**Finger joint assembly press: pre-assembly stand**

**Who needs it**
- Mills that glue short finger-cut blocks into long timber. Pushing blocks together by hand holds up their cut-off saw and closing press.

**What it does**
- Takes glued blocks one at a time, starts their joints and sends a continuous string into the saw and press. The press closes the joints.

**Wood**
- 20 to 180 mm wide, 20 to 90 mm high, blocks 200 to 900 mm long, softwood or hardwood.

**Targets**
- Start the joints with at least 400 N along the string, on every section.
- Deliver 6 m of wood within 7 s when the press calls.
- Hold at least 4.5 m of wood in reserve.
- Change section by hand, without tools, within 10 minutes.
- Stop for cleaning once a day at most; glue drips and chips fall all shift.

**Limits**
- Floor space 8 m x 1.1 m, doors shut. Mass under 1,500 kg, for the customers' forklifts.
- Guards to ISO 13857; nothing runs with a guard open.

**Must fit**
- Wood carried 860 mm above the floor.
- Saw housing: opening 220 mm wide and 120 mm high, sill 850 mm above the floor.
- 460 V, 60 Hz, three-phase, 15 A; air at 6 bar; the line's 24 V signals and emergency-stop circuit.

**Business**
- 40 machines a year.
- Build cost under $45,000; special tooling under $5,000 in all.

**Our means**
- A woodworking-machine works with machining, fabrication, sheet metal, finishing and assembly. Regular suppliers cover castings, forgings, mouldings, extruded sections, gears, springs, plating and controls.

# The design

**Light wood, heavy push**

The largest section in hardwood (700 kg/m³) weighs 11.3 kg/m, so a 6 m string is 68 kg. The smallest in pine weighs 0.2 kg/m. A belt under that pine would pull about 1 N a metre at friction 0.5, nowhere near 400 N. The wood has to be gripped.

Driven roller pairs could grip it, but a 200 mm block must never be between pairs. Over the 4.5 m of reserve that means at least 23 driven pairs. Two endless chains with rubbery pads, running along the wood's two edges, hold every block with two drives.

The chains are 10B on 22-tooth sprockets, with a pad every 31.75 mm. Nine sprung rails, 605 mm apart, press the front chain on the wood, each with two springs of about 86 N. That is 172 / 0.605 = 284 N a metre, and at friction 0.5 the two chains together pull as much.

**Holding back the first block**

A gate across the exit would hit the glued fingers of the leading block, and would have to open for every string. I use a flat shoe that presses on the wood's top, so blocks behind pile up and enter each other while the string creeps on.

A 50 mm air cylinder at 6 bar gives 1,178 N. Through a 94 mm crank and a 185 mm lever the shoe gets 1,178 x 94 / 185 = about 600 N. At friction 0.4 above and below, it holds back 480 N. Its sole is 240 x 12 mm, narrow enough for the smallest wood, and presses with 0.21 MPa. A second link keeps it level at every height.

**How long the bed must be**

Under the largest section, weight and hold-downs cost about 81 N a metre, which leaves 203 N. Moving the string on takes 480 N at the shoe and 0.4 x 68 x 9.81 = 267 N for wood already outside: 747 N, or 3.7 m of bed. The 4.5 m reserve asks for more. I make the shafts 5,651.5 mm apart, 356 chain pitches. From the sensor that reports a full bed to the exit there are 5.4 m.

**Three equal drives**

One motor for both chains would need a transmission that follows the front chain across the width range. Two equal gearmotors are simpler, and a third drives the infeed belt. Each has 1.5 kW and a 7.5:1 worm box: 1,720 / 7.5 = 229 rpm, which is 80 m/min at the chain, with 54 N m or 970 N. None needs an inverter, which serves the cost aim.

The belt runs at 65 m/min through 112 and 90 mm pulleys. The faster chains so open a gap of 22% of its length behind each block, and a photo sensor can tell running wood from a standing queue. The belt's rollers are 1,107 mm apart, about 200 mm more than the longest block, to save floor length.

The front motor lies along the bed. Across it, at 180 mm wood, its cowl would stand 238 mm out in front and make the machine 1.11 m wide.

**Setting width and height**

The rear chain stays fixed, in line with the infeed fence. The front one rides on a beam that slides on four 30 mm rods. A single middle screw would leave 2.9 m of beam free on each side, and the springs would bend its ends by over 1 mm. Three Tr24x5 screws, tied by chains, cut the sag between them to under 0.1 mm. Either of two handwheels turns all three.

Twelve sprung wheels press the blocks down with 40 N each. They hang on three bars that are raised by knobs. Short blocks could climb between wheels 445 mm apart, so keeper rails run 7 mm above the wood.

**Glue and fingers**

A brush in a water tank washes the belt, and a squeegee wipes it. Small roofs cover the width screws, the rods and the front motor; floors catch most of the rest.

Six interlocked lids with clear panes cover the bed. The infeed mouth is 107 mm high above the belt and stays open, so it lies 876 mm from the nearest pad; ISO 13857 asks for 850. The exit has a short collar that enters the saw's housing, and a coded switch stops the drives unless it is docked.

**What 40 a year allows**

Cast beams or brackets would need patterns that 40 machines hardly repay. The bed is welded mostly from 75 x 40 x 5 channel, the beams are 150 x 50 x 8 tube, and covers and brackets are laser-cut and folded. Solid beams would weigh 342 kg each instead of about 130, and take the machine past 1,500 kg.

Welding distorts, so the beams are stress-relieved and machined afterwards, and the bed's seats are drilled in line once it is welded. Most sheet parts keep to simple bends.

The chain guides are the one special section: UHMW polyethylene, 21.6 m a machine or 865 m a year, which justifies an extrusion die. They are sawn and routed. The long ones grow about 6 mm toward each end in 35 K, so they are fixed in the middle and slotted elsewhere. The drive shafts and width screws are turned from C45; the strips that carry the wood are hard-chromed flat bar.

Gearmotors, padded chains, flange bearings, cylinder, valves, hinges, switchgear and sensors are bought.

**Order of assembly**

1. Weld and paint the bed, infeed frame, beams and hood frame. Join the frames and level the feet.
2. Build both beams aside with strips, guides, springs and sprockets. Lower the front one with its rods, then the rear one.
3. Fit width screws, tie chains, gearmotors and feed chains.
4. Fit brake, hold-downs and scales.
5. Fit conveyor, cabinet, washer and hood frame; wire from the open back.
6. Fit rear covers and back panels, air valves and hoses, then guards, front covers, skirts and lids. Run the smallest and largest blocks.

**Check against the brief**

- Wood range: met; 15 to 200 wide and 15 to 100 high. Blocks of 900 mm fit the belt; 200 mm ones span the 161 mm to the chains, but their passage is to be tested.
- 400 N on every section: missed on thin, wide boards. These span between the two strips: 600 N on a 180 x 20 board gives about 1.6 MPa across the grain. Under 25 mm high and over 120 wide, the air is turned down to 3 bar, which leaves about 240 N. Elsewhere 480 N is calculated; friction with wet glue is to be tested. A bar under the shoe, level with the strips, must carry the middle of the thin boards, so that they too can take the full 6 bar. It is laid in by hand, which lengthens the section change.
- 6 m within 7 s: to be tested. With blocks end to end on the belt it takes 5.5 s; the heaviest wood may need 6.8 s, because its queue has to grow by 1.3 m as the string gets longer. That leaves 0.2 s for the drives to start; if it is too little, the belt needs a larger motor pulley.
- Reserve: met on a full bed, 5.4 m; missed if the press stops calling before the bed has filled, when the queue can be as short as 2 m. The drives must then run on until the sensor reports a full bed, but only while a second one sees blocks coming on the belt. A clamp at the exit must meanwhile hold the string by its edges, so as not to bend thin boards, against about 5.4 x 284 = 1,534 N. The longer run rubs the pads and loads the motors, which has to be tested.
- Section change: no tools needed; the time is to be tested. The full range takes 32 turns for width, 35 on each of three height knobs and 24 on the brake's stop, which is slow. If the change takes over 10 minutes, the simple self-locking screws must get a steeper lead.
- Cleaning once a day: to be tested.
- Floor space: met, 7.15 x 1.0 m.
- Mass: estimated at 1,200 kg dry; to be weighed.
- Guards: the mouth distance is met; the other openings and the stopping time are to be tested. So are the coded switches on lids, infeed guard and exit, which must let nothing run with a guard open.
- Carrying height: met; 860 mm as drawn, and the feet adjust.
- Saw opening: met; the collar is 212 mm wide and reaches from 855 to 967 mm.
- Supply: met for running, 3 x 2.9 = 8.7 A. The starting current must be worked out against the 15 A fuse; the motors may have to start in turn. The brake is sized for 6 bar. Connectors for the line's signals and emergency stop are drawn, and to be tested with the line.
- Cost and tooling: not costed; the parts and the extrusion die must be priced before release. Standard sections, equal drives and a single special profile serve them.

Two more weak spots. Belt and chain shafts are 161 mm apart, so a block shorter than that would cross partly on its own momentum. And on a standing full bed each chain slips at an estimated 1,100 N, 13% above its drive's rating, for the 3 s until the sensor stops it. In the longer run the overload begins earlier, at about 970 / 1,100 x 5.4 = 4.8 m of queue, and lasts until the bed is full. The motors' heating must be worked out for that, and larger ones fitted if they can't bear it.

The model below still lacks the bar, the clamp and the longer run with its second sensor. I won't release it without all three, since two targets hang on them.

design.py (build123d, millimetres) builds the pieces and their assembly, and ends with product, the parts list, where each made piece names the folder of its shop programs. Part 1 of 9:

FILE: design.py
"""Chain-fed finger joint assembler (pre-press stand), 6 m, with infeed belt and belt washer.

x = 0 at the bed's entry end, y = 0 on the front legs, z = 0 on the floor. The wood runs toward -x.
Rails, covers and panels are drawn in the machine's frame, all other pieces about their own axis or seat.
"""
from math import acos, asin, atan2, copysign, cos, degrees, hypot, pi, radians, sin, tan

from build123d import *


RIGHT, LEFT, REAR, FRONT, UP, DOWN = (1, 0, 0), (-1, 0, 0), (0, 1, 0), (0, -1, 0), (0, 0, 1), (0, 0, -1)
CUT = Mode.SUBTRACT


def spread(first, last, count):
    """Evenly spaced places, both ends included."""
    return [first + (last - first) * i / (count - 1) for i in range(count)]


# ---- Standards
CLEAR = {4: 4.5, 5: 5.5, 6: 6.6, 8: 9, 10: 11, 12: 13.5}  # ISO 273 clearance holes
COARSE = {3: 0.5, 4: 0.7, 5: 0.8, 6: 1, 8: 1.25, 10: 1.5, 12: 1.75, 16: 2}  # ISO 261 pitches
G_EIGHTH, G_QUARTER, G_HALF = (9.73, 0.907), (13.16, 1.337), (20.96, 1.814)  # ISO 228 pipe threads: diameter, pitch
HEXAGON = {4: (7, 2.8, 3.2), 6: (10, 4, 5.2), 8: (13, 5.3, 6.8), 10: (16, 6.4, 8.4), 12: (18, 7.5, 10.8)}  # flats, head, nut
LOCK_NUTS = {4: (3.2, 5), 8: (6.8, 9.2)}  # ISO 10511 and ISO 7040: thread, height
FLANGE_HEADS = {6: (14.2, 1.1, 6.6), 8: (18, 1.2, 8.1)}  # DIN 6921: flange, its thickness, height of the head
STAR_KNOBS = {6: (32, 14, 10, 20), 8: (40, 18, 13, 25), 10: (40, 18, 13, 25)}  # DIN 6336, by stud: star, hub, its height, height
WELD_NUT = (14, 6.5)  # DIN 929 M8: flats, height
CLINCH = {4: (5.4, 7.9), 5: (6.4, 8.7)}  # clinch nuts: hole, body
KEYS = {6: (6, 3.5, 2.8), 8: (7, 4, 3.3)}  # DIN 6885, by width: height, depth in shaft, depth in hub
E_CLIPS = {10: (8, 16, 1), 12: (9, 18.5, 1.1), 16: (12, 23, 1.3), 20: (15, 29, 1.5)}  # DIN 6799, by shaft: groove, outside, thickness
SHOULDERS = {6: (5, 9.5, 10, 4.5), 8: (6, 11, 13, 5.5), 10: (8, 13, 16, 7)}  # ISO 7379, by shoulder: thread, its length, head, its height
RING_FIT, NYLON_FIT = 0.012, 0.09  # a bearing's seat is so much under size: M7 in steel, and in nylon
UNDERCUT_W, UNDERCUT_T = 2.5, 0.3  # DIN 509 E, at a shaft's shoulder
CHROME_FIT = 0.08  # rods are ground so much under size, and are f7 with their chrome
CIRCLIP_D, CIRCLIP_T, CIRCLIP_GROOVE = 49.5, 1.75, 1.85  # DIN 472, bore 47
SHEET, PLAIN_WASHER = 2, 1.6
CAPTIVE_WASHER = (9, 0.8)  # ISO 10673, on an M4 screw: outside, thickness
LOCK_WASHERS = {6: (12, 1.2)}  # toothed contact washers NF E 25-511 Z: outside, thickness
VENTS, VENT_W, VENT_L, VENT_PITCH = 12, 6, 100, 16  # ISO 13857: a slot of 6 stops a finger
TICK_W, TICK_T, TICK_L = 0.3, 0.3, (8, 6, 4)  # engraved scales; the lengths at tens, fives and ones

# ---- Work
WORK_Z, FENCE_Y = 860, 405  # carrying surface, fixed edge of the wood
WOOD_WIDTHS, WOOD_HEIGHTS = (15, 200), (15, 100)
WOOD_W, WOOD_H, BLOCK_L, BLOCKS = 80, 40, 280, 20  # the section it is set for
STRING_TAIL, BLOCK_GAP = 90, 80
STRING_KG = 85  # 6 m of the largest section in hardwood
QUEUE_L = 2050  # the length of this section that the shoe holds against the chains
FINGER_L, FINGER_PITCH, FINGER_TIP = 12, 4, 0.6

# ---- Bed
BED_L, BED_W, BED_TOP = 5150, 680, 760
BED_MID, EXIT_X = -BED_L / 2, -5560
CHANNEL_W, CHANNEL_D, CHANNEL_T = 75, 40, 5
CHANNEL_FLAT, SPOT_D, SPOT_T = 45, 14, 0.5  # the web between its root radii; spot faces for heads that reach beyond it
END_BAY = 1675
LEG_X = [-CHANNEL_W / 2, -CHANNEL_W / 2 - END_BAY, CHANNEL_W / 2 + END_BAY - BED_L, CHANNEL_W / 2 - BED_L]
LEG_Z, LOW_RAIL_Z, TOP_RAIL_Z = 30, 205, BED_TOP - CHANNEL_W  # undersides
CROSS_Z = TOP_RAIL_Z + CHANNEL_T + CHANNEL_D  # top of the cross members
LEG_SLOT, INFEED_LEG_SLOT, LASHING_AT, LASHING_D = (28, 120), (28, 64), 120, 16  # from the leg's lower end
LOW_TIE_W, LOW_TIE_H = 100, 50  # a channel laid flat, flush with one flange of its legs
LOW_TIE_X = [x + s * (LOW_TIE_W - CHANNEL_W) / 2 for x, s in zip(LEG_X, (-1, 1, -1, 1))]
POST_X, POST_W, POST_D, POST_T, POST_Z = [-885, BED_MID, -4125], 50, 25, 2.5, LOW_RAIL_Z + CHANNEL_W
FOOT_W, FOOT_OUT, FOOT_IN, FOOT_T = 75, 62, 88, 8
ANCHOR_Y = -38  # floor anchor
STEM_W, STEM_T, STEM_TOP, FOOT_BOLT_Z = CHANNEL_FLAT, 20, 175, 110
JACK_LUG_Z, JACK_LUG_T, FOOT_JACK_Y, FOOT_JACKS = 12, 12, 58, (60, 100)
HOOP_Z, HOOP_H, HOOP_T, HOUSING_Z = [320, 710], 40, 5, 290  # drive housing under the exit overhang
HOUSING_SCREW_X, HOUSING_SCREW_Y = [-5180, -5300], [170, 510]
FLOOR_T, FLOOR_LIP, BED_FLOOR_Z = 1.5, 40, 380  # floors of the bed and the housing

# ---- Skirts
SKIRT_SEAMS = [0, -1712, -3480, -BED_L]
BULGE, SEAM, SKIRT_BEND, PANEL_BEND = 30, 3, 6, 4  # inside radii: of the skirts, and of the infeed panel and the floors
SKIRT_PATH = [(-1, 380), (-BULGE, 380), (-BULGE, 625), (0, 690), (0, BED_TOP)]
SKIRT_EDGE, SKIRT_SCREW_Z, SKIRT_LUG_Z = 45, 721, 400
SKIRT_SCREW_X = [spread(a - SKIRT_EDGE, b + SKIRT_EDGE, 4) for a, b in zip(SKIRT_SEAMS, SKIRT_SEAMS[1:])]
SKIRT_LUG_X = [-2 * SKIRT_EDGE, *SKIRT_SEAMS[1:3], 2 * SKIRT_EDGE - BED_L]
RECESS_L, RECESS_Z = 380, 490
BACK_PANEL_L, BACK_SCREW_Z, BACK_SCREWS = 1716, 702, (-750, 0, 750)
BACK_PANEL_X = [BED_MID + BACK_PANEL_L * i for i in (1, 0, -1)]
LEG_SCREW, LEG_SCREW_Z, BACK_SLOT = 18, 440, (834, 846)  # the back panels' lower corners
LEG_SCREW_X = [LEG_X[i] + s * LEG_SCREW for i, s in ((0, 1), (1, 1), (1, -1), (2, 1), (2, -1), (3, -1))]

# ---- Covers, hood and lids
COVER_Y, HOOD_FRONT, HOOD_REAR, HOOD_Z, HOOD_X = 10, 190, 610, 1010, 475
COVER_PATH = [(COVER_Y, BED_TOP), (COVER_Y, 877), (HOOD_FRONT, 954), (HOOD_FRONT, 989)]
RAISED_PATH = [(COVER_Y - SHEET, BED_TOP), (COVER_Y - SHEET, 912), (HOOD_FRONT - SHEET, 966), (HOOD_FRONT - SHEET, 989)]
COVER_END, NOTCH_X, NOTCH_Z, TRAY_Z = 395, 125, 828, 726
RAISED_L, RAISED_X, COVER_LAP = 610, [-630, 630 - BED_L], 75
LAP_SCREW, LAP_SCREW_Z, COVER_SCREW_Z, COVER_TOP_SCREW_Z = 260, 812, 782, 980
ENTRY_SCREW_X, MIDDLE_SCREW_X = [-20], [-1293, -1923, -2545]  # the exit half mirrors these
LAP_SCREW_X = [x + s * LAP_SCREW for x in RAISED_X for s in (1, -1)]
COVER_SCREW_X = [x for near in ENTRY_SCREW_X + MIDDLE_SCREW_X for x in (near, -BED_L - near)] + [EXIT_X + 50]
COVER_TOP_SCREW_X = COVER_SCREW_X + LAP_SCREW_X
ANGLE, ANGLE_T = 50, 4
RIB_X, RIB_T, RIB_FOOT_Y, RIB_FOOT_T, RIB_SCREW = [-125 - 890 * i for i in range(6)], 10, 660, 8, 27
RIB_FOOT_L, RIB_SEAT_T = 80, 30
REAR_COVER_PATH = [(588, HOOD_Z), (HOOD_REAR + 2, HOOD_Z), (BED_W, 955), (BED_W, 725)]
REAR_COVER_L = (HOOD_X - EXIT_X) / 3
REAR_COVER_X = [HOOD_X - REAR_COVER_L * (i + 0.5) for i in range(3)]
REAR_LOW_SCREWS, REAR_LOW_Z, REAR_TOP_SCREWS, REAR_TOP_Y = (-500, 0, 500), 742, (-800, 0, 800), 596
LIDS, LID_PITCH, LID_L, LID_W, LID_H = 6, 950, 946, 415, 48
LID_X, LID_Y, LID_Z = [HOOD_X - LID_PITCH * (i + 0.5) for i in range(LIDS)], HOOD_FRONT + LID_W / 2, HOOD_Z + SHEET
WINDOW_L, WINDOW_W, WINDOW_R, PANE_T, PANE_LAP = 830, 310, 50, 6, 13
RIM_W, RIM_WEB, RIM_BED, RIM_LIP, RIM_BITE = 24, 5, 1, 2, 9
HANDLE_L, HANDLE_OUT, HANDLE_D, HANDLE_BEND, HANDLE_X, HANDLE_Z = 96, 48, 6, 10, 415, 18
HINGE_X, HINGE_L, HINGE_LEAF, HINGE_OFF, HINGE_STOP = (-355, 0, 355), 50, 18, 4, 110
HINGE_HOLES, HINGE_ROW, HINGE_Z = (-15, 15), 12, HOOD_Z + 1
EXIT_TOP_SCREWS = [(x, y) for x in (EXIT_X + 40, -5270) for y in (220, 569)]

# ---- Exit, which docks into the housing of the cut-off saw
MOUTH_Y, MOUTH_Z = (FENCE_Y - WOOD_WIDTHS[1] - 4, FENCE_Y + 4), (WORK_Z - 5, WORK_Z + WOOD_HEIGHTS[1] + 5)
EXIT_COLLAR_L, DOCK_Y = 24, 582

# ---- Chains and their beams
PITCH, ROLLER_D, CHAIN_INNER, PLATE_H, TEETH, SPAN_LINKS = 15.875, 10.16, 9.65, 14.6, 22, 356  # ISO 606 10B-1
CHAIN_R, CHAIN_SPAN = PITCH / 2 / sin(pi / TEETH), SPAN_LINKS * PITCH
REACH, PAD_H, CHAIN_Z = 81, 22, 876  # sprocket axis to the face of a pad that grips, pad height, middle plane
PAD_SQUEEZE, PAD_FORCE = 1, 9  # a pad that grips has given so far, and presses with so many newtons
PLATES_T, CHAIN_PIN_D, CHAIN_PIN_Z = 3.5, 5.08, (-12.5, 14)  # every fourth pin is extended at both ends, and runs in the grooves of the guides
CLIP_L, CLIP_W, CLIP_T = 27, 11, 1  # the connecting link's spring clip, on top
IDLER_X = 264
DRIVE_X = IDLER_X - CHAIN_SPAN
REAR_Y, FRONT_Y = FENCE_Y + REACH, FENCE_Y - WOOD_W - REACH
BEAM_Y = [REAR_Y, FRONT_Y]
WIDTH_RANGE = [WOOD_W - WOOD_WIDTHS[1], WOOD_W - WOOD_WIDTHS[0]]
STRIP_L, STRIP_W, STRIP_T, STRIP_LEDGE, STRIP_ROW, STRIP_SCREWS = 1979, 40, 10, 7, 58, (-900, -300, 300, 900)
STRIP_X, STRIP_LEAD = [EXIT_X + 5 + STRIP_L * (i + 0.5) for i in range(3)], (10, 2)
BEAM_W, BEAM_H, BEAM_T, BEAM_ENDS = 150, 50, 8, (-5500, 302)
BEAM_TOP = WORK_Z - STRIP_T
BEAM_Z = BEAM_TOP - BEAM_H
GUIDE_L, GUIDE_ROW, GUIDE_SEAT, GUIDE_SCREWS = 1815, 36, 20, spread(-860, 860, 5)
GUIDE_GROWTH, GUIDE_POCKET = 6, 15  # what each end grows in 35 K; room for the screws' flanges
GUIDE_X = [130 - GUIDE_L * (i + 0.5) for i in range(3)]
GUIDE_BACK, GUIDE_FOOT, GUIDE_H, GROOVE_W, GROOVE_MOUTH = 25, 45, 44, 6, (7.5, 20)  # the mouth: half its width, and its length
JAW_Z, GROOVE_Z, TONGUE_H = (-8.7, 10.3), (-13.3, 15), 7.5  # about the chain's middle plane
JAW_FLARE, TONGUE_FLARE, FLARE_L = 2.5, 1.5, 15
GUIDE_TRACK = round(CHAIN_R, 1)
GUIDE_WEB, GUIDE_LIP = GUIDE_TRACK - PLATE_H / 2 - 0.5, GUIDE_TRACK + PLATE_H / 2 - 0.6
PRESSER_L, PRESSER_ROW, PRESSER_SCREWS, PRESSER_SLOT, PRESSER_POCKET, PRESSER_FLOAT = GUIDE_L / 3, 35, (-230, 230), 9, 18, [-3, 2]  # for wood 3 over to 2 under
PRESSER_GROWTH, PRESSER_HEAD, PRESSER_FLOOR = (3, 0), (17, 4), GUIDE_SEAT - 0.3  # room each way along the rail at its two screws, for 40 K; their heads
PRESSER_X = [x + PRESSER_L * i for x in GUIDE_X for i in (1, 0, -1)]
SIDE_SPRINGS, SIDE_SPRING_D, SIDE_SPRING_WIRE, SIDE_SPRING_COILS, SIDE_SPRING_FREE, SPRING_POCKET = (-150, 150), 22, 2.2, 10, 90, (22.5, 6)
SIDE_SPRING_L = 2 * (GUIDE_BACK + SPRING_POCKET[1])
TENSION_T, TENSION_LIP, TENSION_JACK_Y, TENSION_JACK_Z, TENSION_JACK_L, TENSION_BOLTS = 8, 50, (-27, 27), -30, 60, [(-82, -20), (-82, 20)]
TAKE_UP = 36  # over two pitches; when it is used up, four links are taken out
CAP_T = 8
NIP_W, NIP_FOOT_W, NIP_Z, NIP_SCREWS = 120, 80, 45, [(-103, -25), (-103, 25)]  # guards over the sprockets

# ---- Drives
BOX_CENTRES, BOX_FOOT, BOX_FACE, BOX_SHAFT, BOX_SPIGOT, BOX_CIRCLE, BOX_FLANGE = 63, 72, 53, 112, 80, 95, 95  # worm box 063
BOX_FEET = [(x, z) for x in (-50, 50) for z in (-42.5, 42.5)]
BOX_HOLES = [(BOX_CIRCLE / 2 * cos(radians(a)), BOX_CIRCLE / 2 * sin(radians(a))) for a in range(45, 360, 90)]
MOTOR_D, MOTOR_L, MOTOR_GLAND = 175, 287, (155, -45, -50)  # IEC 90L
VOLTS, MOTOR_W, MOTOR_AMPS, MOTOR_RPM, BOX_RATIO, BOX_EFFICIENCY = 460, 1500, 2.9, 1720, 7.5, 0.87
BOX_Z, BOX_PLATE_T, SHAFT_D, SEAT_D = 590, 12, 25, 22
SPROCKET_HUB, IDLER_HUB = (-14, 16), (-12, 10)  # about the chain's middle plane
SPROCKET_D, TOOTH_W = 120, 9
UCF_HOLES, UCF_FLANGE = [(x, y) for x in (-35, 35) for y in (-35, 35)], 14  # UCF205
UCF_RING_L, UCF_SET_AT, WASHER_T = 34.1, 30, 4
WEB_X, WEB_T = 70, 8
MOTOR_ROOF, MOTOR_ROOF_X = [(-40, 64), (20, 92), (98, 92), (165, 32)], (84, 400)  # about the front worm box's middle
MOTOR_ROOF_TAB, MOTOR_ROOF_SCREWS = (26, 92, 155), [(40, 112), (40, 143)]  # the tab's edges and top

# ---- Width setting
TIE_PITCH, TIE_ROLLER, TIE_INNER, TIE_TEETH, TIE_LINKS = 12.7, 8.51, 7.75, 15, 185  # ISO 606 08B-1
TIE_SPAN, TIE_HUB, TIE_TOOTH, SPACER_BORE = TIE_LINKS * TIE_PITCH, 25, 7.2, 20.2
TIE_R, TIE_PLATE = TIE_PITCH / 2 / sin(pi / TIE_TEETH), 11.8
SCREW_X, SCREW_Z, SCREW_D, SCREW_LEAD = [BED_MID + TIE_SPAN, BED_MID, BED_MID - TIE_SPAN], 605, 24, 5  # Tr24x5
SCREW_THREAD, SCREW_RELIEF, SCREW_PLATE_T, SCREW_PLATE_Z = (107, 350), 18, 10, 555
UCFL_HOLES, UCFL_FLANGE, UCFL_H, UCFL_RING_L, UCFL_SET_AT = (-45, 45), 11, 33.3, 31, 27  # UCFL204
TIE_Y = [SCREW_PLATE_T + UCFL_H, SCREW_PLATE_T + UCFL_H + TIE_HUB]
DOG_SCREW_L, DOG_D, DOG_L, DOG_SUNK, DOG_Y = 10, 4, 3, 2.5, TIE_Y[0] - UCFL_RING_L + UCFL_SET_AT  # ISO 4028 M6, in the bearing's ring
SCREW_COLLAR = (TIE_Y[1] + TIE_HUB, TIE_Y[1] + TIE_HUB + 5)
SLIPPER_X, SLIPPER_D, SLIPPER_RIM, SLIPPER_L, SLIPPER_GROOVE, BRACKET_T = [BED_MID + s * TIE_SPAN / 2 for s in (1, -1)], 32, 40, 62, 15, 10
SLIPPER_R, SLIPPER_AXLE, SLIPPER_STUD, SLIPPER_RELIEF, SLIPPER_HEAD = (TIE_PLATE + SLIPPER_D) / 2, 18, 22, (6.2, 2), (25, 6, 22)  # the axle's head: across, high, flats
SLIPPER_Z = SCREW_Z + TIE_R - SLIPPER_R  # under the upper run of a tie chain
TENSIONER_AT, TENSIONER_SLOT = (150, 66), (46, 156)  # beside and under a screw; it takes up 53 mm, four pitches
TENSIONER_X = [x + TENSIONER_AT[0] for x in SCREW_X[1:]]
SLIPPER_TRACKS = [y + TIE_HUB - TIE_TOOTH / 2 - CHANNEL_D for y in TIE_Y]
WHEEL_D, WHEEL_Y, WHEEL_HUB, WHEEL_BORE = 200, -24, 28, 18  # DIN 950 handwheel
NUT_D, NUT_L, NUT_FLANGE, NUT_NIPPLE, NUT_HOLES = 38, 50, 12, 42, [(-18, -18), (18, 18)]
HANGER_W, HANGER_T, HANGER_Z = 100, 20, 560
HANGER_Y = FRONT_Y - HANGER_T
ROOF_W, ROOF_L, ROOF_Z, ROOF_RISE = 80, 250, 642, 20  # over each screw
PAD_W, PAD_L, PAD_T = 70, 100, 15
SLIDE_HOLES, PEDESTAL_HOLES = [(-43, -35), (43, 35)], [(-21, 35), (21, -35)]
PAD_Z = BEAM_Z - PAD_T
UCF_RING_Z = PAD_Z - 1.7
ROD_D, ROD_Z, ROD_ENDS, ROD_BUSH = 30, 760, (44, 530), (34, 40)
ROD_BLOCK_L, ROD_BLOCK_TOP, SLIDE_W, SLIDE_LOW, SLIDE_EAR_Z, COLLAR_L, WIPER = 30, 37, 100, -25, 12, 16, (40, 5)  # heights from the rod's axis
ROD_ROOF_W, ROD_ROOF_Z, ROD_ROOF_RISE, TUNNEL_W, TUNNEL_Z = 48, 25, 5, 60, 23  # a roof over each rod, and its way through the slide block
COLLAR_X = LEG_X[::3]
ROD_BLOCK_Y, COLLAR_Y = FRONT_Y + WIDTH_RANGE[0] - (PAD_L + ROD_BLOCK_L) / 2, FRONT_Y + WIDTH_RANGE[1] + (PAD_L + COLLAR_L) / 2
LOCK_T, LOCK_Y, LOCK_SCREWS, LEVER_STEM = 20, -13, [(-12, 36), (12, 36)], 80  # spindle lock behind the exit handwheel
LOCK_WINDOW, LOCK_REACH = (20, 70), 85
LEVER_FREE, THUMB_FREE = 90, 180  # degrees that slacken the width lock and a clamping knob; turned on, both screw right out

# ---- Hold-downs
ARM_PITCH = 445
ARM_X = [115 - ARM_PITCH * i for i in range(12)]
BAR_X = [ARM_X[i] - 1.5 * ARM_PITCH for i in (0, 4, 8)]
HEIGHT_RANGE = [h - WOOD_H for h in WOOD_HEIGHTS]
BAR_W, BAR_H, BASE_W, BASE_T = 30, 40, 46, 10
BAR_Z = BEAM_TOP + BASE_T - HEIGHT_RANGE[0]
JACK_POSTS, JACK_BASE_SCREWS, JACK_POST_D, JACK_D, JACK_LEAD, YOKE_T = (-55, 55), (-82, 82), 16, 16, 2, 12
JACK_L = BAR_H + WOOD_HEIGHTS[1] - WOOD_HEIGHTS[0]
YOKE_Z = BEAM_TOP + BASE_T + JACK_L
JACK_NECK, JACK_PLAY, THUMB_L = 11.95, 0.4, 16  # the height screw's upper journal and end play; the screw that locks the brake's stop
ROLL_D, ROLL_W, ROLL_AT, ARM_T, ARM_TAIL = 70, 10, (-80, -28), 15, 40
ROLL_SPACER, ROLL_SHOULDER = 4, 2.4  # from the bearing to the arm, and to the wheel's face
PIVOT_Z = WORK_Z + WOOD_H + ROLL_D / 2 - ROLL_AT[1]
SPRING_PLATE_T, SPRING_D, SPRING_WIRE, SPRING_COILS, SPRING_L, SPRING_FREE, STOP_L, STOP_GAP = 8, 14, 1.8, 5, 24, 31, 40, 1.5
ARM_RANGE = [-degrees(atan2(STOP_GAP, ARM_TAIL + 5)), 5]
BLOCK_Y, BLOCK_Z, BLOCK_SCREWS = (15.5, 95.5), (-30, 15), (74, 88)  # pivot block, from the arm's face and the pivot
CLAMP_END, CLAMP_Y, CLAMP_AT, CLAMP_STUD = -27.5, 97, (-16, -10), 20  # the outer blocks of a bar are clamped to stands
STAND_W, STAND_T, STAND_FOOT, STAND_SCREW = 36, 5, 42, 27
KEEPER_T, KEEPER_H, KEEPER_Y, KEEPER_GAP, KEEPER_LEAD, KEEPER_ARCH = 6, 18, -2, 7, (40, 6), (43, 55)  # the rail between the wheels; its gap above the wood is their lift
KEEPER_SCREW = (28, BLOCK_Z[0] - SPRING_PLATE_T / 2)

# ---- Exit brake
BRAKE_X, BRAKE_Z, BRAKE_SHAFT_D, CRANK_L, CRANK_T, CRANK_EYE, BRAKE_SWING = -4985, 1020, 25, 94, 15, 17, 31
LUG_Y, LUG_T, LUG_W = FENCE_Y - 1, 15, 40
LINK_L, LINK_Y, LINK_GAP, LINK_RAISED = 185, LUG_Y + LUG_T + 0.5, 33, 5.5  # lever and link, a parallelogram
LEVER_T, LEVER_EYE, LEVER_PIN, LEVER_BUSH = 25, 16, 20, 23
SHOE_T, SHOE_H, SHOE_BACK, SOLE_L, SHOE_DIP = 12, 72, 28, 240, 3  # heights of the upper pin and the back; on its stop the sole hangs SHOE_DIP under the wood's top
SOLE_RAMP, SHOE_SCREWS, SHOE_STUD = [(35, 4.5), (50, 13)], (40, 100), 25
CARRIER_X, CARRIER_W, CARRIER_T, CARRIER_CLIP_Z = (-35, 125), 110, 12, LUG_T + LEVER_T + 1
SHOE_PIN = (BRAKE_X - LINK_L * cos(radians(LINK_RAISED)), LUG_Y, BRAKE_Z + LINK_L * sin(radians(LINK_RAISED)))
CRANK_PIN = (BRAKE_X - CRANK_L * sin(radians(BRAKE_SWING / 2)), REAR_Y, BRAKE_Z - CRANK_L * cos(radians(BRAKE_SWING / 2)))
CYLINDER_BORE, CYLINDER_STROKE, CYLINDER_PINS, AIR_BAR = 50, 50, 284, 6  # ISO 15552; pin to pin, retracted
ANCHOR_PIN, ANCHOR_SCREWS, ANCHOR_FOOT = (CRANK_PIN[0] - CYLINDER_PINS, REAR_Y, CRANK_PIN[2]), (45, 80), 12
COLUMN, COLUMN_T, COLUMN_X, COLUMN_SCREWS, CHEEK_T, CRANK_PLAY = 40, 25, 70, (-42, 42), 10, 1
BRAKE_STOP_D, BRAKE_STOP_L, BRAKE_STOP_Z = 10, 100, 927
STOP_SCALE_X, STOP_SCALE_Y, STOP_SCALE_Z = (28, 90), 21, BRAKE_STOP_Z - 8  # from the column
PIN_GRIPS = {12: 60, 16: 32}  # rear clevis, rod fork
CYLINDER_PORTS = [(42, 0, 32.5), (168, 0, 32.5)]


def brake_stroke(height):
    """The cylinder's stroke that brings the sole to this height above the strips."""
    link = degrees(asin((WORK_Z + height + SHOE_H - BRAKE_Z) / LINK_L))
    return BRAKE_X + CRANK_L * sin(radians(LINK_RAISED - link - BRAKE_SWING / 2)) - CRANK_PIN[0]


def stop_seat(height):
    """Where the stop's knob begins when it is set for wood of this height."""
    return CRANK_PIN[0] + brake_stroke(height - SHOE_DIP) + CRANK_EYE + BRAKE_STOP_L


def shoe_row(width):
    """The middle of wood of this width, from the carrier's lug."""
    return FENCE_Y - width / 2 - LUG_Y


# ---- Infeed
INFEED_L, INFEED_FRONT, INFEED_REAR, INFEED_LEG_Z, INFEED_RAIL_Z, FLANGE_T = 1230, 130, 470, 70, 252, 4
INFEED_Y, INFEED_LEG_X = (INFEED_FRONT + INFEED_REAR) / 2, INFEED_L - CHANNEL_W / 2
FLANGE_BOLTS = [(y, z) for y in (24, BED_W - 24) for z in (235, 665)]
PANEL_PATH = [(INFEED_FRONT, INFEED_RAIL_Z), (INFEED_FRONT, 292), (102, 292), (102, 703), (INFEED_FRONT, 723), (INFEED_FRONT, BED_TOP)]
PANEL_KNEE_X, PANEL_SCREW_X, PANEL_SCREW_Z, TRAY_SCREW_X = 1178, [143, 668, INFEED_LEG_X], (275, 745), [143, 330]
INFEED_CROSS_X = [600, 1100]
HEAD_X, TAIL_X, DRUM_D, BELT_T, BELT_Y, DRUM_Y = 425, 1532, 70, 3, (204, 404), (200, 408)
HEAD_SEAT, END_PLAY = 47 - 0.008, 0.5  # K7 seat of a 6204; room at each end of the head bearings and the tail axle
DRUM_Z, DRUM_BORE = WORK_Z - BELT_T - DRUM_D / 2, 35
CROWN, CROWN_L = 0.5, 60  # both rollers taper toward their ends, to track the belt
SIDE_T, SIDE_Y, SIDE_ENDS, SLOT_X, AXLE_FLATS = 15, [184, 409], (390, 1560), 1500, 14
HEAD_BEARING_Y = [SIDE_Y[0] + END_PLAY, SIDE_Y[1] + SIDE_T - 14 - END_PLAY]
FLAT_ENDS = [SIDE_Y[0] + SIDE_T + END_PLAY, SIDE_Y[1] - END_PLAY]
TRACK_W, TRACK_H, TRACK_SCREWS, TRACK_BOLT_L = 20, 50, (-16, 16), 60  # tracking blocks
TRACK_X = SLOT_X - TRACK_W / 2
SPACER_X, SPACER_Z, SLIDER_T, FENCE_T, CAP_SCREWS = [520, 980, 1440], 840.5, 4, 4, [(-22, 22), (22, -22)]
FENCE_Z, FENCE_EARS, EAR_W, EAR_Z = WORK_Z + 2, [560, 940, 1320], 40, 900
MOTOR_BASE_Z, MOTOR_BASE_T = INFEED_RAIL_Z + CHANNEL_W, 8
INFEED_BOX, MOTOR_SLIDE = (155, 325, MOTOR_BASE_Z + MOTOR_BASE_T + BOX_FOOT), (-25, 40)
PULLEYS, PULLEY_Y, PULLEY_HUB, GROOVE_AT = (112, 90), 478, 30, 10  # SPA datum diameters
BELT_GUARD_X, BELT_GUARD_Y, BELT_GUARD_Z = (42, 478), 525, 300
BELT_GUARD_SCREWS = [(x, z) for x in (BELT_GUARD_X[0] - 16, BELT_GUARD_X[1] + 16) for z in (360, 660)]
PULLEY_GUARD_SCREWS = [(x, 540) for x in (405, 458)]
END_PLATE_X, END_PLATE_TOP, END_PLATE_R = HOOD_X + SHEET + 1, 974, 20  # the hood's end is open above this plate
END_PLATE_SCREW_X, END_BAR_T, END_BAR_H, END_BAR_SCREWS = [60, 280], 8, 40, [(510, 950), (585, 950)]
BAFFLE_X, BAFFLE_Y, BAFFLE_TOP = 400, (245, 585), 1046
FUNNEL_PIVOT, FUNNEL_PIN, FUNNEL_Z = (1200, SIDE_Y[0] + SIDE_T / 2), (104, 35), BEAM_TOP + NIP_Z + SHEET + 0.5  # the pin from the idler
FUNNEL_L, FUNNEL_W, FUNNEL_FACE, FUNNEL_ROW, FUNNEL_SLOT, FUNNEL_PIN_D, FUNNEL_POST_D = 858, 52, 11, -29, (829, 848), 6, 10
FUNNEL_CLIP_Z = SHEET + 0.3

# ---- Infeed guard
GUARD_X, GUARD_LID_X, GUARD_END, GUARD_FOOT_X = COVER_END + 3, HOOD_X + 5, 1258, 1205
GUARD_FRONT, GUARD_REAR, GUARD_TOP, GUARD_SEAM, GUARD_KNEE, GUARD_WAIST = 140, 430, 993, 955, 825, (175, 790)
GUARD_SCREW_X, GUARD_SCREW_Y, BACK_SCREW_X = spread(485, 1175, 3), (152, 452), spread(520, 1175, 3)
SLOTS, SLOT_PITCH, SLOT_W, SLOT_TOP, SLOT_FOOT = 19, 40, 12, (442, 932), (490, 840)
FIELD_X, FIELD_HOLES, FIELD_PITCH, FIELD_HOLE = [688, 1062], (25, 19), 14, 10
GUARD_HINGE_X = [620, 1120]

# ---- Belt washer
SHELF_Z, SHELF_T, SHELF_END, GUSSET_T, GUSSET_H, GUSSET_Y = 494, 4, 1500, 6, 145, 24
GUSSET_Z, GUSSET_SCREWS = SHELF_Z - SHELF_T - GUSSET_H / 2, [(13.5, -58), (13.5, 58)]
BRUSH_X, BRUSH_Z, BRUSH_L, BRUSH_AXLE = 1360, 695, 196, 20
BRUSH_D = 2 * (DRUM_Z - DRUM_D / 2 - BELT_T - BRUSH_Z)
TANK_L, TANK_W, TANK_H = 246, 280, 226
BRUSH_SHOULDER, BRUSH_LIFT = TANK_W / 2 - 1, 6  # the brush can be raised so far
DRAIN_Z, DRAIN_L = 22, 15
NYLON_L, NYLON_T, NYLON_Z, NYLON_BOLTS, BAIL_Z = 136, 20, (-50, 30), (-50, 50), 585
BLADE_W, BLADE_T, BLADE_Z, BLADE_SCREWS, BLADE_BAR = 212, 8, 702, (-70, 70), (6, 30)  # squeegee

# ---- Cabinet
CABINET_X, CABINET_Z, CABINET_W, CABINET_H, CABINET_D = 868, 507, 544, 350, 160
DOOR_X, DOOR_W, DOOR_H, DOOR_D, DOOR_GAP, DOOR_HINGE_Z = 890, 444, 324, 12, 2, (-100, 100)
DOOR_HINGE_X, LATCH_X, LATCH_GRIP = DOOR_X + (DOOR_W + DOOR_GAP) / 2, DOOR_X - DOOR_W / 2 + 30, 18
OPENING, SEAL_W, SEAL_T, CAM_RAMP = (DOOR_W + 2 * DOOR_GAP, DOOR_H + 2 * DOOR_GAP), 10, 6, (6, 3)
GEAR_W, GEAR_H, GEAR_STANDOFF = 420, 300, 12  # mounting plate; places on it are as seen through the door
GEAR_SCREWS = [(x, y) for x in (-198, 198) for y in (-138, 138)]
DIN_W, DIN_H, DIN_RAILS = 35, 7.5, [(0, 64, 410), (79, -86, 252)]  # EN 60715; middle and length
DUCT_Y, DUCT_L, DUCT_W, DUCT_H, DUCT_BEAD, RAIL_END = (137, -9), 375, 25, 100, (0.6, 4), 8
RAIL_SCREWS = [(x + s * (length / 2 - RAIL_END), y) for x, y, length in DIN_RAILS + [(0, y, DUCT_L) for y in DUCT_Y] for s in (-1, 1)]
DEVICES = {  # rail, places along it, size (width, height, depth, nose), and terminals in a row
    "Motor breaker": (0, spread(162, 70, 3), (45, 90, 75, 45), 5), "Control breaker": (0, [26], (36, 85, 70, 45), 2),
    "Contactor": (0, spread(-18, -110, 3), (45, 78, 95, 40), 5), "Power supply": (0, [-163], (45, 90, 100, 60), 3),
    "Terminal strip": (1, [33], (182, 48, 40, 24), 35), "Safety relay": (1, [-97], (45, 75, 100, 45), 8)}
SHOULDER = 0.7  # of a device's depth
PARTITIONS, PARTITION_OUT = (8, 21), 6  # on the strip, after these poles; each takes a pole's place
DUCT_GAPS = sorted(x for rail, places, *_ in DEVICES.values() for x in places if rail == 0)
WIRING_ROOM, MAINS_LEVEL, CONTROL_LEVEL = 45, 62, 30  # behind a gland; in the ducts, above the plate
RING_SEAT, RING_T = LOCK_WASHERS[6][1], 0.8  # an earth wire's ring lies on a toothed washer
BOARD_AT, BOARD_W, BOARD_H, BOARD_T, BOARD_STANDOFF = (-100, -88), 100, 80, 1.6, 10
BOARD_HOLES = [(x, y) for x in (4 - BOARD_W / 2, BOARD_W / 2 - 4) for y in (4 - BOARD_H / 2, BOARD_H / 2 - 4)] + [(-5, BOARD_H / 2 - 4)]
BOARD_TERMINALS = {"J1": -25.5, "J2": 20.5}
GLANDS = {12: (15, 22, 6.2), 16: (19, 25, 8.2), 20: (24, 28, 9.8)}  # by thread: flats, height, bore as tightened
GLAND_X, GLAND_SIZES, GLAND_Y = spread(735, 870, 6), [16, 16, 16, 12, 12, 12], 410  # in the cabinet's floor
GEAR_STUDS, DOOR_STUD, CABINET_STUD_X = [(-182, -70), (-182, -92), (-170, -120)], (1040, 450), 980  # earth: on plate, door (x, z) and floor

# ---- Switches, sensors and air
PANEL_HOLE, UNIT_SCREWS = 22.5, (-30, 30)  # IEC 60947-5-1 hole; screws in the back of a surface unit
MAIN_SWITCH, LINE_SOCKET, SAFETY_PLUG, VALVE = (626, 615), (626, 400), (626, 455), (-5205, 620)  # (x, z)
SUPPLY_GLAND, VALVE_PLUG, DUMP_PLUG = (0, -50, 31), (-15, 60, 40), (-23, 23, 44)  # on the main switch, and on the two valves
HOSE_D, FITTING_L, ELBOW_H, THROTTLE_MOUTH = 8, 20, 17, (0, 26, 14)
REGULATOR_PORT, VALVE_PORT, VALVE_OUTLETS, VALVE_EXHAUSTS, AIR_NIPPLE_L = (20, 32), (17.5, 15), (10.5, -10.5), (18, -18), 30
DUMP_DROP, HOSE_WAY = 2 * VALVE_PORT[0] + AIR_NIPPLE_L, (VALVE[0] - VALVE_OUTLETS[1], 395)
REGULATOR = (HOSE_WAY[0] - REGULATOR_PORT[0] - ELBOW_H, HOSE_WAY[1])
SPOOL_D, SPOOL_STROKE, SPOOL_LAND, AIR_WAY = 10, 8, 3, 4.5
STOP_X, STOP_Z, STOP_TRAVEL = 200, 880, 4  # on each rear cover
EXIT_STOP, INFEED_STOP = (-5510, -SHEET, 660), (1400, 445, WORK_Z + WOOD_HEIGHTS[1])  # on the drive housing's front, and on top of the fence
SWITCH_SIZE, SWITCH_HOLES, SWITCH_GRIP, SWITCH_GAP = (36, 26, 13), (-11, 11), 8, 3  # coded magnetic switch, and its magnet
SWITCH_REACH = SWITCH_SIZE[2] + SWITCH_GAP + SWITCH_SIZE[1] / 2  # from the magnet's seat to the switch's middle
LID_SWITCH_X, LID_SWITCH_Y, LID_MAGNET_Z = -300, HOOD_FRONT + LID_W - SHEET - SWITCH_REACH, 14
GUARD_SWITCH_X, GUARD_SWITCH_Z, GUARD_MAGNET_Y = 499, GUARD_TOP - SWITCH_REACH, GUARD_FRONT + 2 * SHEET + SWITCH_SIZE[1] / 2
EYE_Y, EYE_Z, EYE_T, EYE_HOLES = FENCE_Y - 15, 1004, 12, (-12.7, 12.7)  # its rear lens looks down just before the keeper rail
SWITCH_SOCKET, EYE_SOCKET, STOP_SOCKET = (-21, 0, 6.5), (-19, -8, 6), (0, 0, -42)

# ---- Width rule, beside the last hood rib
RULE_W, RULE_X, RULE_Z, RULE_SCREWS, POINTER_Y = 30, RIB_X[-1] - 25, 998, (-8, 8), 400
RULE_PATH = [(-20, BEAM_TOP), (22, BEAM_TOP), (22, 898), (75, 898), (75, RULE_Z), (285, RULE_Z)]  # from the sliding beam's middle

# ---- Cable ways
TRAY_Y, LANE, CABLE_WAY_D, CABLE_WAY_Z = 360, 15, 50, 310  # motor and signal cables lie a lane to either side of the tray's middle
TRUNK_W, TRUNK_H, TRUNK_L, TRUNK_X, TRUNK_Z = 60, 40, 4500, -2680, BED_FLOOR_Z + FLOOR_T  # on the bed's floors, behind the skirts
TRUNK_SCREW_X, TRAY_TIE_X = [TRUNK_X + s * (TRUNK_L / 2 - 100) for s in (1, 0, -1)], (-350, -5100)
FLOOR_SCREW_X, FLOOR_SCREW_Y, FLOOR_TIE_X = spread(80, 1080, 3), 22, (625, 200)
FLOOR_WAY_X, EDGE_GUARD_T, EDGE_GUARD_GRIP = (-310, -150), 1.5, 8  # the cables rise through the first floor
EARTH_BOLTS = [(x, INFEED_REAR - 22, INFEED_RAIL_Z + CHANNEL_W) for x in (540, 290)] + [(LOW_TIE_X[0], 460, POST_Z)]
TIE_HOLE, TIE_EDGE, LEG_TIE_Z = 6, 8, (470, 600)  # holes for cable ties, and how far they lie from an edge
RIB_TIES, HOUSING_TIE_X = [(664, 885), (520, 1002), (340, 1001)], -5260
HINGE_TIE_X, HINGE_RAIL_WAY = (20, 320), (425, 978)
LID_TIE_X, END_TIE_X, GUARD_TIE_X, END_PLATE_WAY = spread(-240, -4990, 16) + [-5220, -5440], (40, 340), spread(580, 1200, 3), (450, 895)


# ======== Features, used inside BuildPart
def across(axis, at):
    """Sketch plane square to an axis. Outlines on it are (y, z), (x, z) or (x, y)."""
    return {"x": Plane.YZ.offset(at), "y": Plane.XZ.offset(-at), "z": Plane.XY.offset(at)}[axis]


def sweep_along(sketch, axis, start, end, mode=Mode.ADD):
    extrude(sketch, end - start, dir={"x": RIGHT, "y": REAR, "z": UP}[axis], mode=mode)


def prism(axis, start, end, outline, mode=Mode.ADD):
    with BuildSketch(across(axis, start)) as section:
        Polygon(*outline, align=None)
    sweep_along(section.sketch, axis, start, end, mode)


def block(x0, x1, y0, y1, z0, z1, mode=Mode.ADD):
    with Locations(((x0 + x1) / 2, (y0 + y1) / 2, (z0 + z1) / 2)):
        Box(abs(x1 - x0), abs(y1 - y0), abs(z1 - z0), mode=mode)


def seat(point, way):
    """A place whose z points that way; its x stays along the machine where it can."""
    return Plane(point, x_dir=REAR if way[0] else RIGHT, z_dir=way).location


def seats(points, way):
    return [seat(point, way) for point in points]


def bosses(points, way, d, length, mode=Mode.ADD):
    if points:
        with Locations(*seats(points, way)):
            Cylinder(d / 2, length, align=(Align.CENTER, Align.CENTER, Align.MIN), mode=mode)


def drill(points, way, d, depth):
    bosses(points, way, d, depth, CUT)


def blind(points, way, d, depth):
    """Holes that end in the drill's point."""
    drill(points, way, d, depth)
    with Locations(*seats(points, way)), Locations((0, 0, depth)):
        Cone(d / 2, 0, 0.3 * d, align=(Align.CENTER, Align.CENTER, Align.MIN), mode=CUT)


def tapped(points, way, m, depth):
    """Blind threads. The core hole goes three pitches deeper."""
    drill(points, way, m, depth)
    blind(points, way, round(m - COARSE[m] + 0.001, 1), depth + 3 * COARSE[m])


def countersink(points, way, m, depth):
    """Clearance holes for ISO 10642 heads."""
    drill(points, way, CLEAR[m], depth)
    with Locations(*seats(points, way)):
        Cone(1.12 * m, m / 2, 0.62 * m, align=(Align.CENTER, Align.CENTER, Align.MIN), mode=CUT)


def slots(axis, start, end, ends, width):
    with BuildSketch(across(axis, start)) as cuts:
        for (u0, v0), (u1, v1) in ends:
            with Locations(((u0 + u1) / 2, (v0 + v1) / 2)):
                SlotCenterToCenter(hypot(u1 - u0, v1 - v0), width, rotation=degrees(atan2(v1 - v0, u1 - u0)))
    sweep_along(cuts.sketch, axis, start, end, CUT)


def vents(axis, start, end, middle, count=VENTS):
    """A row of cooling slots about a middle; each runs along the second axis."""
    u, v = middle
    half, reach = VENT_PITCH * (count - 1) / 2, (VENT_L - VENT_W) / 2
    slots(axis, start, end, [((at, v - reach), (at, v + reach)) for at in spread(u - half, u + half, count)], VENT_W)


def turned(profile, mode=Mode.ADD):
    """Revolves (r, z) about z."""
    with BuildSketch(Plane.XZ) as half:
        Polygon(*profile, align=None)
    revolve(half.sketch, Axis.Z, mode=mode)


def shaft(start, *steps, lead=1, undercut=()):
    """A stepped shaft along z with chamfered ends. Each step is (diameter, where it ends), with a third size if both its edges are chamfered.
    The diameters named in undercut are relieved at their shoulders."""
    profile, radii = [(0, start)], [0, *(step[0] / 2 for step in steps), 0]

    def corner(r, other, edge):
        """(r, distance from the step's end), toward its middle."""
        if other > r and 2 * r in undercut:
            return [(r - UNDERCUT_T, 0), (r - UNDERCUT_T, UNDERCUT_W - UNDERCUT_T / tan(radians(15))), (r, UNDERCUT_W)]
        c = 0 if other > r else edge[0] if edge else lead * (other == 0)
        return [(r - c, 0), (r, c)] if c else [(r, 0)]

    for i, (d, end, *edge) in enumerate(steps):
        profile += [(r, start + u) for r, u in corner(d / 2, radii[i], edge)] + [(r, end - u) for r, u in corner(d / 2, radii[i + 2], edge)[::-1]]
        start = end
    turned([*profile, (0, start)])


def keyseat(d, width, length, z):
    """DIN 6885 seat on the +x side of a shaft along z."""
    half = (length - width) / 2
    slots("x", d / 2 - KEYS[width][1], d, [((0, z - half), (0, z + half))], width)


def keyed_bore(d, width, z0, z1):
    drill([(0, 0, z0)], UP, d, z1 - z0)
    block(0, d / 2 + KEYS[width][2], -width / 2, width / 2, z0, z1, CUT)


def hexagon(flats, z0, z1, mode=Mode.ADD):
    with BuildSketch(across("z", z0)) as section:
        RegularPolygon(flats / 2, 6, major_radius=False)
    sweep_along(section.sketch, "z", z0, z1, mode)


def fold(axis, start, end, path, t=SHEET, radius=SHEET):
    """Brake-folded sheet. The path is one of its faces, and the metal lies to the left of it."""
    points = [Vector(p) for p in path]
    normals = [Vector(UP).cross(b - a).normalized() for a, b in zip(points, points[1:])]
    with BuildSketch(across(axis, start)) as section:
        with BuildLine():
            for depth in (0, t):
                last = points[0] + normals[0] * depth
                for p, m, n in zip(points[1:], normals, normals[1:]):
                    reach = radius + t if m.cross(n).Z > 0 else -radius
                    centre = p + (m + n) * (reach / (1 + m.dot(n)))
                    bend = [centre + way * (depth - reach) for way in (m, (m + n).normalized(), n)]
                    Line(last, bend[0])
                    ThreePointArc(*bend)
                    last = bend[-1]
                Line(last, points[-1] + normals[-1] * depth)
            for i in (0, -1):
                Line(points[i], points[i] + normals[i] * t)
        make_face()
    sweep_along(section.sketch, axis, start, end)


def pan(length, width, height):
    """Sheet with four flanges folded down to z = 0. Its corners are welded shut and ground, but drawn open as folded"""
    a, b, z, relief = length / 2 - SHEET, width / 2 - SHEET, height - SHEET, 1.5 * SHEET
    fold("x", relief - a, a - relief, [(-b, 0), (-b, z), (b, z), (b, 0)])
    fold("y", relief - b, b - relief, [(-a, 0), (-a, z), (a, z), (a, 0)])


def channel_outline(width=CHANNEL_W, depth=CHANNEL_D):
    """Rolled channel: its back on the first axis, its flanges along the second. Its taper and root radii are left off"""
    w, d, t = width / 2, depth, CHANNEL_T
    return [(-w, 0), (w, 0), (w, d), (w - t, d), (w - t, t), (t - w, t), (t - w, d), (-w, d)]


def box_tube(axis, start, end, w, h, wall):
    with BuildSketch(across(axis, start)) as section:
        RectangleRounded(w, h, 1.5 * wall)
        RectangleRounded(w - 2 * wall, h - 2 * wall, 0.5 * wall, mode=CUT)
    sweep_along(section.sketch, axis, start, end)


def sprocket_teeth(pitch, roller, teeth, z0, z1):
    """ISO 606 roller seats, with flanks struck from the neighbouring roller. A seat lies toward -y."""
    seat_r, half, flank = 0.505 * roller, pi / teeth, radians(28)
    chord, swing = pitch / 2 / tan(half), pitch - seat_r
    root = Vector(0, seat_r - pitch / 2 / sin(half)).rotate(Axis.Z, degrees(half))
    rise = [Vector(pitch / 2 - swing * cos(a), -chord - swing * sin(a)) for a in (0, flank / 2, flank)]
    fall = [Vector(-p.X, p.Y) for p in rise[::-1]]
    tooth = [*rise, *fall, root, rise[0].rotate(Axis.Z, 360 / teeth)]
    with BuildSketch(across("z", z0)) as wheel:
        with BuildLine():
            for i in range(teeth):
                p = [q.rotate(Axis.Z, 360 * (i + 0.5) / teeth) for q in tooth]
                ThreePointArc(*p[:3])
                Line(p[2], p[3])
                ThreePointArc(*p[3:6])
                ThreePointArc(*p[5:])
        make_face()
    sweep_along(wheel.sketch, "z", z0, z1)


def feed_sprocket(hub_d, hub):
    """A 10B wheel on its hub; the teeth are eased on both sides to enter the chain."""
    r, z = SPROCKET_D / 2, TOOTH_W / 2
    sprocket_teeth(PITCH, ROLLER_D, TEETH, -z, z)
    turned([(0, -z), (r - 5, -z), (r, 1.5 - z), (r, z - 1.5), (r - 5, z), (0, z)], Mode.INTERSECT)
    shaft(hub[0], (hub_d, hub[1]))
    fillet([edge for edge in edges().filter_by(GeomType.CIRCLE) if abs(edge.radius - hub_d / 2) + abs(abs(edge.arc_center.Z) - z) < 0.01], 1.5)


def oval_band(span, inner_r, outer_r, z0, z1):
    """A closed band round two axes, at x = 0 and x = span."""
    with BuildSketch(across("z", z0)) as band:
        with Locations((span / 2, 0)):
            SlotCenterToCenter(span, 2 * outer_r)
            SlotCenterToCenter(span, 2 * inner_r, mode=CUT)
    sweep_along(band.sketch, "z", z0, z1)


def round_wheels(wheels, grow, z0, z1, mode=Mode.ADD):
    """All that lies inside a band round wheels (x, y, r), listed anticlockwise, with their radii grown so much."""
    leaves = [atan2(b[1] - a[1], b[0] - a[0]) - acos((a[2] - b[2]) / hypot(b[0] - a[0], b[1] - a[1])) for a, b in zip(wheels, wheels[1:] + wheels[:1])]
    arcs = [[(x + (r + grow) * cos(a), y + (r + grow) * sin(a)) for a in spread(meets, meets + (leave - meets) % (2 * pi), 3)]
            for (x, y, r), meets, leave in zip(wheels, leaves[-1:] + leaves, leaves)]
    with BuildSketch(across("z", z0)) as inside:
        with BuildLine():
            for arc, following in zip(arcs, arcs[1:] + arcs):
                ThreePointArc(*arc)
                Line(arc[-1], following[0])
        make_face()
    sweep_along(inside.sketch, "z", z0, z1, mode)

def graduation(sizes, step, place, way):
    """A tick for each step between two sizes: a line from its place, that way."""
    marks = range(sizes[0], sizes[1] + 1, step)
    return [(Vector(place(mark)), Vector(place(mark)) + Vector(way) * TICK_L[bool(mark % 10) + bool(mark % 5)]) for mark in marks]


def engrave(ticks, out):
    """Cuts ticks into a face that looks out that way."""
    with BuildSketch(face := Plane(ticks[0][0], x_dir=ticks[0][1] - ticks[0][0], z_dir=out)) as marks:
        for start, end in ticks:
            with Locations(face.to_local_coords((start + end) / 2)):
                Rectangle((end - start).length, TICK_W)
    extrude(marks.sketch, -TICK_T, mode=CUT)


def window(grow, z0, z1, mode=Mode.ADD, hollow=None):
    """The outline of a lid's window, grown all round; with hollow, a frame."""
    with BuildSketch(across("z", z0)) as outline:
        RectangleRounded(WINDOW_L + 2 * grow, WINDOW_W + 2 * grow, WINDOW_R + grow)
        if hollow is not None:
            RectangleRounded(WINDOW_L + 2 * hollow, WINDOW_W + 2 * hollow, WINDOW_R + hollow, mode=CUT)
    sweep_along(outline.sketch, "z", z0, z1, mode)


def panel_hole(x, y, z):
    """IEC 60947-5-1 hole 22 with its notch, through a sheet that starts at y."""
    drill([(x, y, z)], REAR, PANEL_HOLE, SHEET)
    block(x - 1.6, x + 1.6, y, y + SHEET, z, z + 24.2 - PANEL_HOLE / 2, CUT)


def cable_entry(point, way, m):
    """A gland's thread in a bought unit, and the room behind it in which the cores reach their terminals."""
    drill([point], way, m, 9)
    drill([Vector(point) + Vector(way) * 9], way, 36, WIRING_ROOM - 9)


def tie_slots(places, y, z0, z1):
    """A pair of slots for a tie round each of the two lanes of cables."""
    slots("z", z0, z1, [((x - 3, row), (x + 3, row)) for x in places for row in spread(y - 1.5 * LANE, y + 1.5 * LANE, 4)], 4)


def slope_z(path, y):
    """Height of a front cover's sloping underside."""
    (y0, z0), (y1, z1) = path[1:3]
    return z0 + (y - y0) * (z1 - z0) / (y1 - y0)


def both_sides(half):
    return half + [(-u, v) for u, v in half[::-1]]


def between(places, a, b):
    return [x for x in places if min(a, b) < x < max(a, b)]


# ======== Bed and infeed frames
def channel(length):
    with BuildPart() as part:
        prism("z", 0, length, channel_outline())
    return part.part


def leg(foot_z, slot=LEG_SLOT, web_holes=((-LEG_SCREW, LEG_SCREW_Z), (LEG_SCREW, LEG_SCREW_Z)), flange_holes=(), tie_holes=()):
    with BuildPart() as part:
        add(channel(TOP_RAIL_Z - foot_z))
        slots("y", 0, CHANNEL_T, [[(0, z) for z in slot]], CLEAR[12])
        drill([(x, 0, z - foot_z) for x, z in web_holes], REAR, 6, CHANNEL_T)
        drill([(-CHANNEL_W / 2, y, z - foot_z) for y, z in flange_holes], RIGHT, CLEAR[8], CHANNEL_W)
        drill([(-CHANNEL_W / 2, CHANNEL_D - TIE_EDGE, z - foot_z) for z in tie_holes], RIGHT, TIE_HOLE, CHANNEL_W)
    return part.part


def make_leg():
    return leg(LEG_Z)


def make_entry_leg():
    return leg(LEG_Z, flange_holes=FLANGE_BOLTS[:2], tie_holes=LEG_TIE_Z)


def make_infeed_leg():
    """A short slot for the foot's bolt; the hole above it takes a lashing hook for shipping."""
    with BuildPart() as part:
        add(leg(INFEED_LEG_Z, INFEED_LEG_SLOT, web_holes=[(0, PANEL_SCREW_Z[0])], flange_holes=[(y, GUSSET_Z + z) for y, z in GUSSET_SCREWS]))
        drill([(0, 0, LASHING_AT)], REAR, LASHING_D, CHANNEL_T)
    return part.part


def rail(x0, x1, y, z, way, web_holes, top_holes=(), floor_holes=()):
    """A channel along x, its back at y, open that way. Tapped: M6 (x, z) in the web, (x, y, size) in the top flange, M6 in the lower one."""
    with BuildPart() as part:
        prism("x", x0, x1, [(y + way[1] * v, z + CHANNEL_W / 2 + u) for u, v in channel_outline()])
        drill([(x, y, height) for x, height in web_holes], way, 6, CHANNEL_T)
        drill([(x, y + way[1] * FLOOR_SCREW_Y, z) for x in floor_holes], UP, 6, CHANNEL_T)
        for x, row, m in top_holes:
            drill([(x, row, z + CHANNEL_W)], DOWN, m, CHANNEL_T)
    return part.part


def make_front_top_rail():
    return rail(-BED_L, 0, 0, TOP_RAIL_Z, REAR, [(x, SKIRT_SCREW_Z) for row in SKIRT_SCREW_X for x in row])


def make_rear_top_rail():
    panels = [(x + dx, BACK_SCREW_Z) for x in BACK_PANEL_X for dx in BACK_SCREWS]
    covers = [(x + dx, REAR_LOW_Z) for x in REAR_COVER_X for dx in REAR_LOW_SCREWS]
    ribs = [(x + s * RIB_SCREW, RIB_FOOT_Y, CLEAR[8]) for x in RIB_X for s in (-1, 1)]
    return rail(-BED_L, 0, BED_W, TOP_RAIL_Z, FRONT, panels + covers, ribs)


def make_rib_seat():
    """Stands between the rear top rail's flanges under a hood rib, and takes the rib's screws. It is ground to their taper, but drawn square"""
    y, top = BED_W - CHANNEL_D, BED_TOP - CHANNEL_T
    with BuildPart() as part:
        block(-RIB_FOOT_L / 2, RIB_FOOT_L / 2, y, y + RIB_SEAT_T, TOP_RAIL_Z + CHANNEL_T, top)
        tapped([(s * RIB_SCREW, RIB_FOOT_Y, top) for s in (-1, 1)], DOWN, 8, 16)
    return part.part


def make_end_low_rail():
    return channel(END_BAY - CHANNEL_W)


def make_middle_low_rail():
    return channel(LEG_X[1] - LEG_X[2] - CHANNEL_W)


def make_low_tie():
    """Its back lies at z = 0, level with the low rails; it butts on their top flanges and on the legs."""
    with BuildPart() as part:
        prism("y", CHANNEL_D, BED_W - CHANNEL_D, [(u, -v) for u, v in channel_outline(LOW_TIE_W, LOW_TIE_H)])
        drill([(0, EARTH_BOLTS[2][1], 0)], DOWN, 6, CHANNEL_T)
    return part.part


def cross_member(y0, y1, holes):
    """A channel laid flat, its back at z = 0, that reaches into both top rails."""
    with BuildPart() as part:
        prism("y", y0 + CHANNEL_T, y1 - CHANNEL_T, [(u, -v) for u, v in channel_outline()])
        drill([(x, y, 0) for x, y in holes], DOWN, CLEAR[8], CHANNEL_T)
        drill([(x, y, -CHANNEL_T) for x, y in holes], UP, SPOT_D, SPOT_T)
    return part.part


def make_cross_member():
    return cross_member(0, BED_W, [(x, REAR_Y + y) for x, y in PEDESTAL_HOLES] + [(x, ROD_BLOCK_Y) for x, _ in PEDESTAL_HOLES])
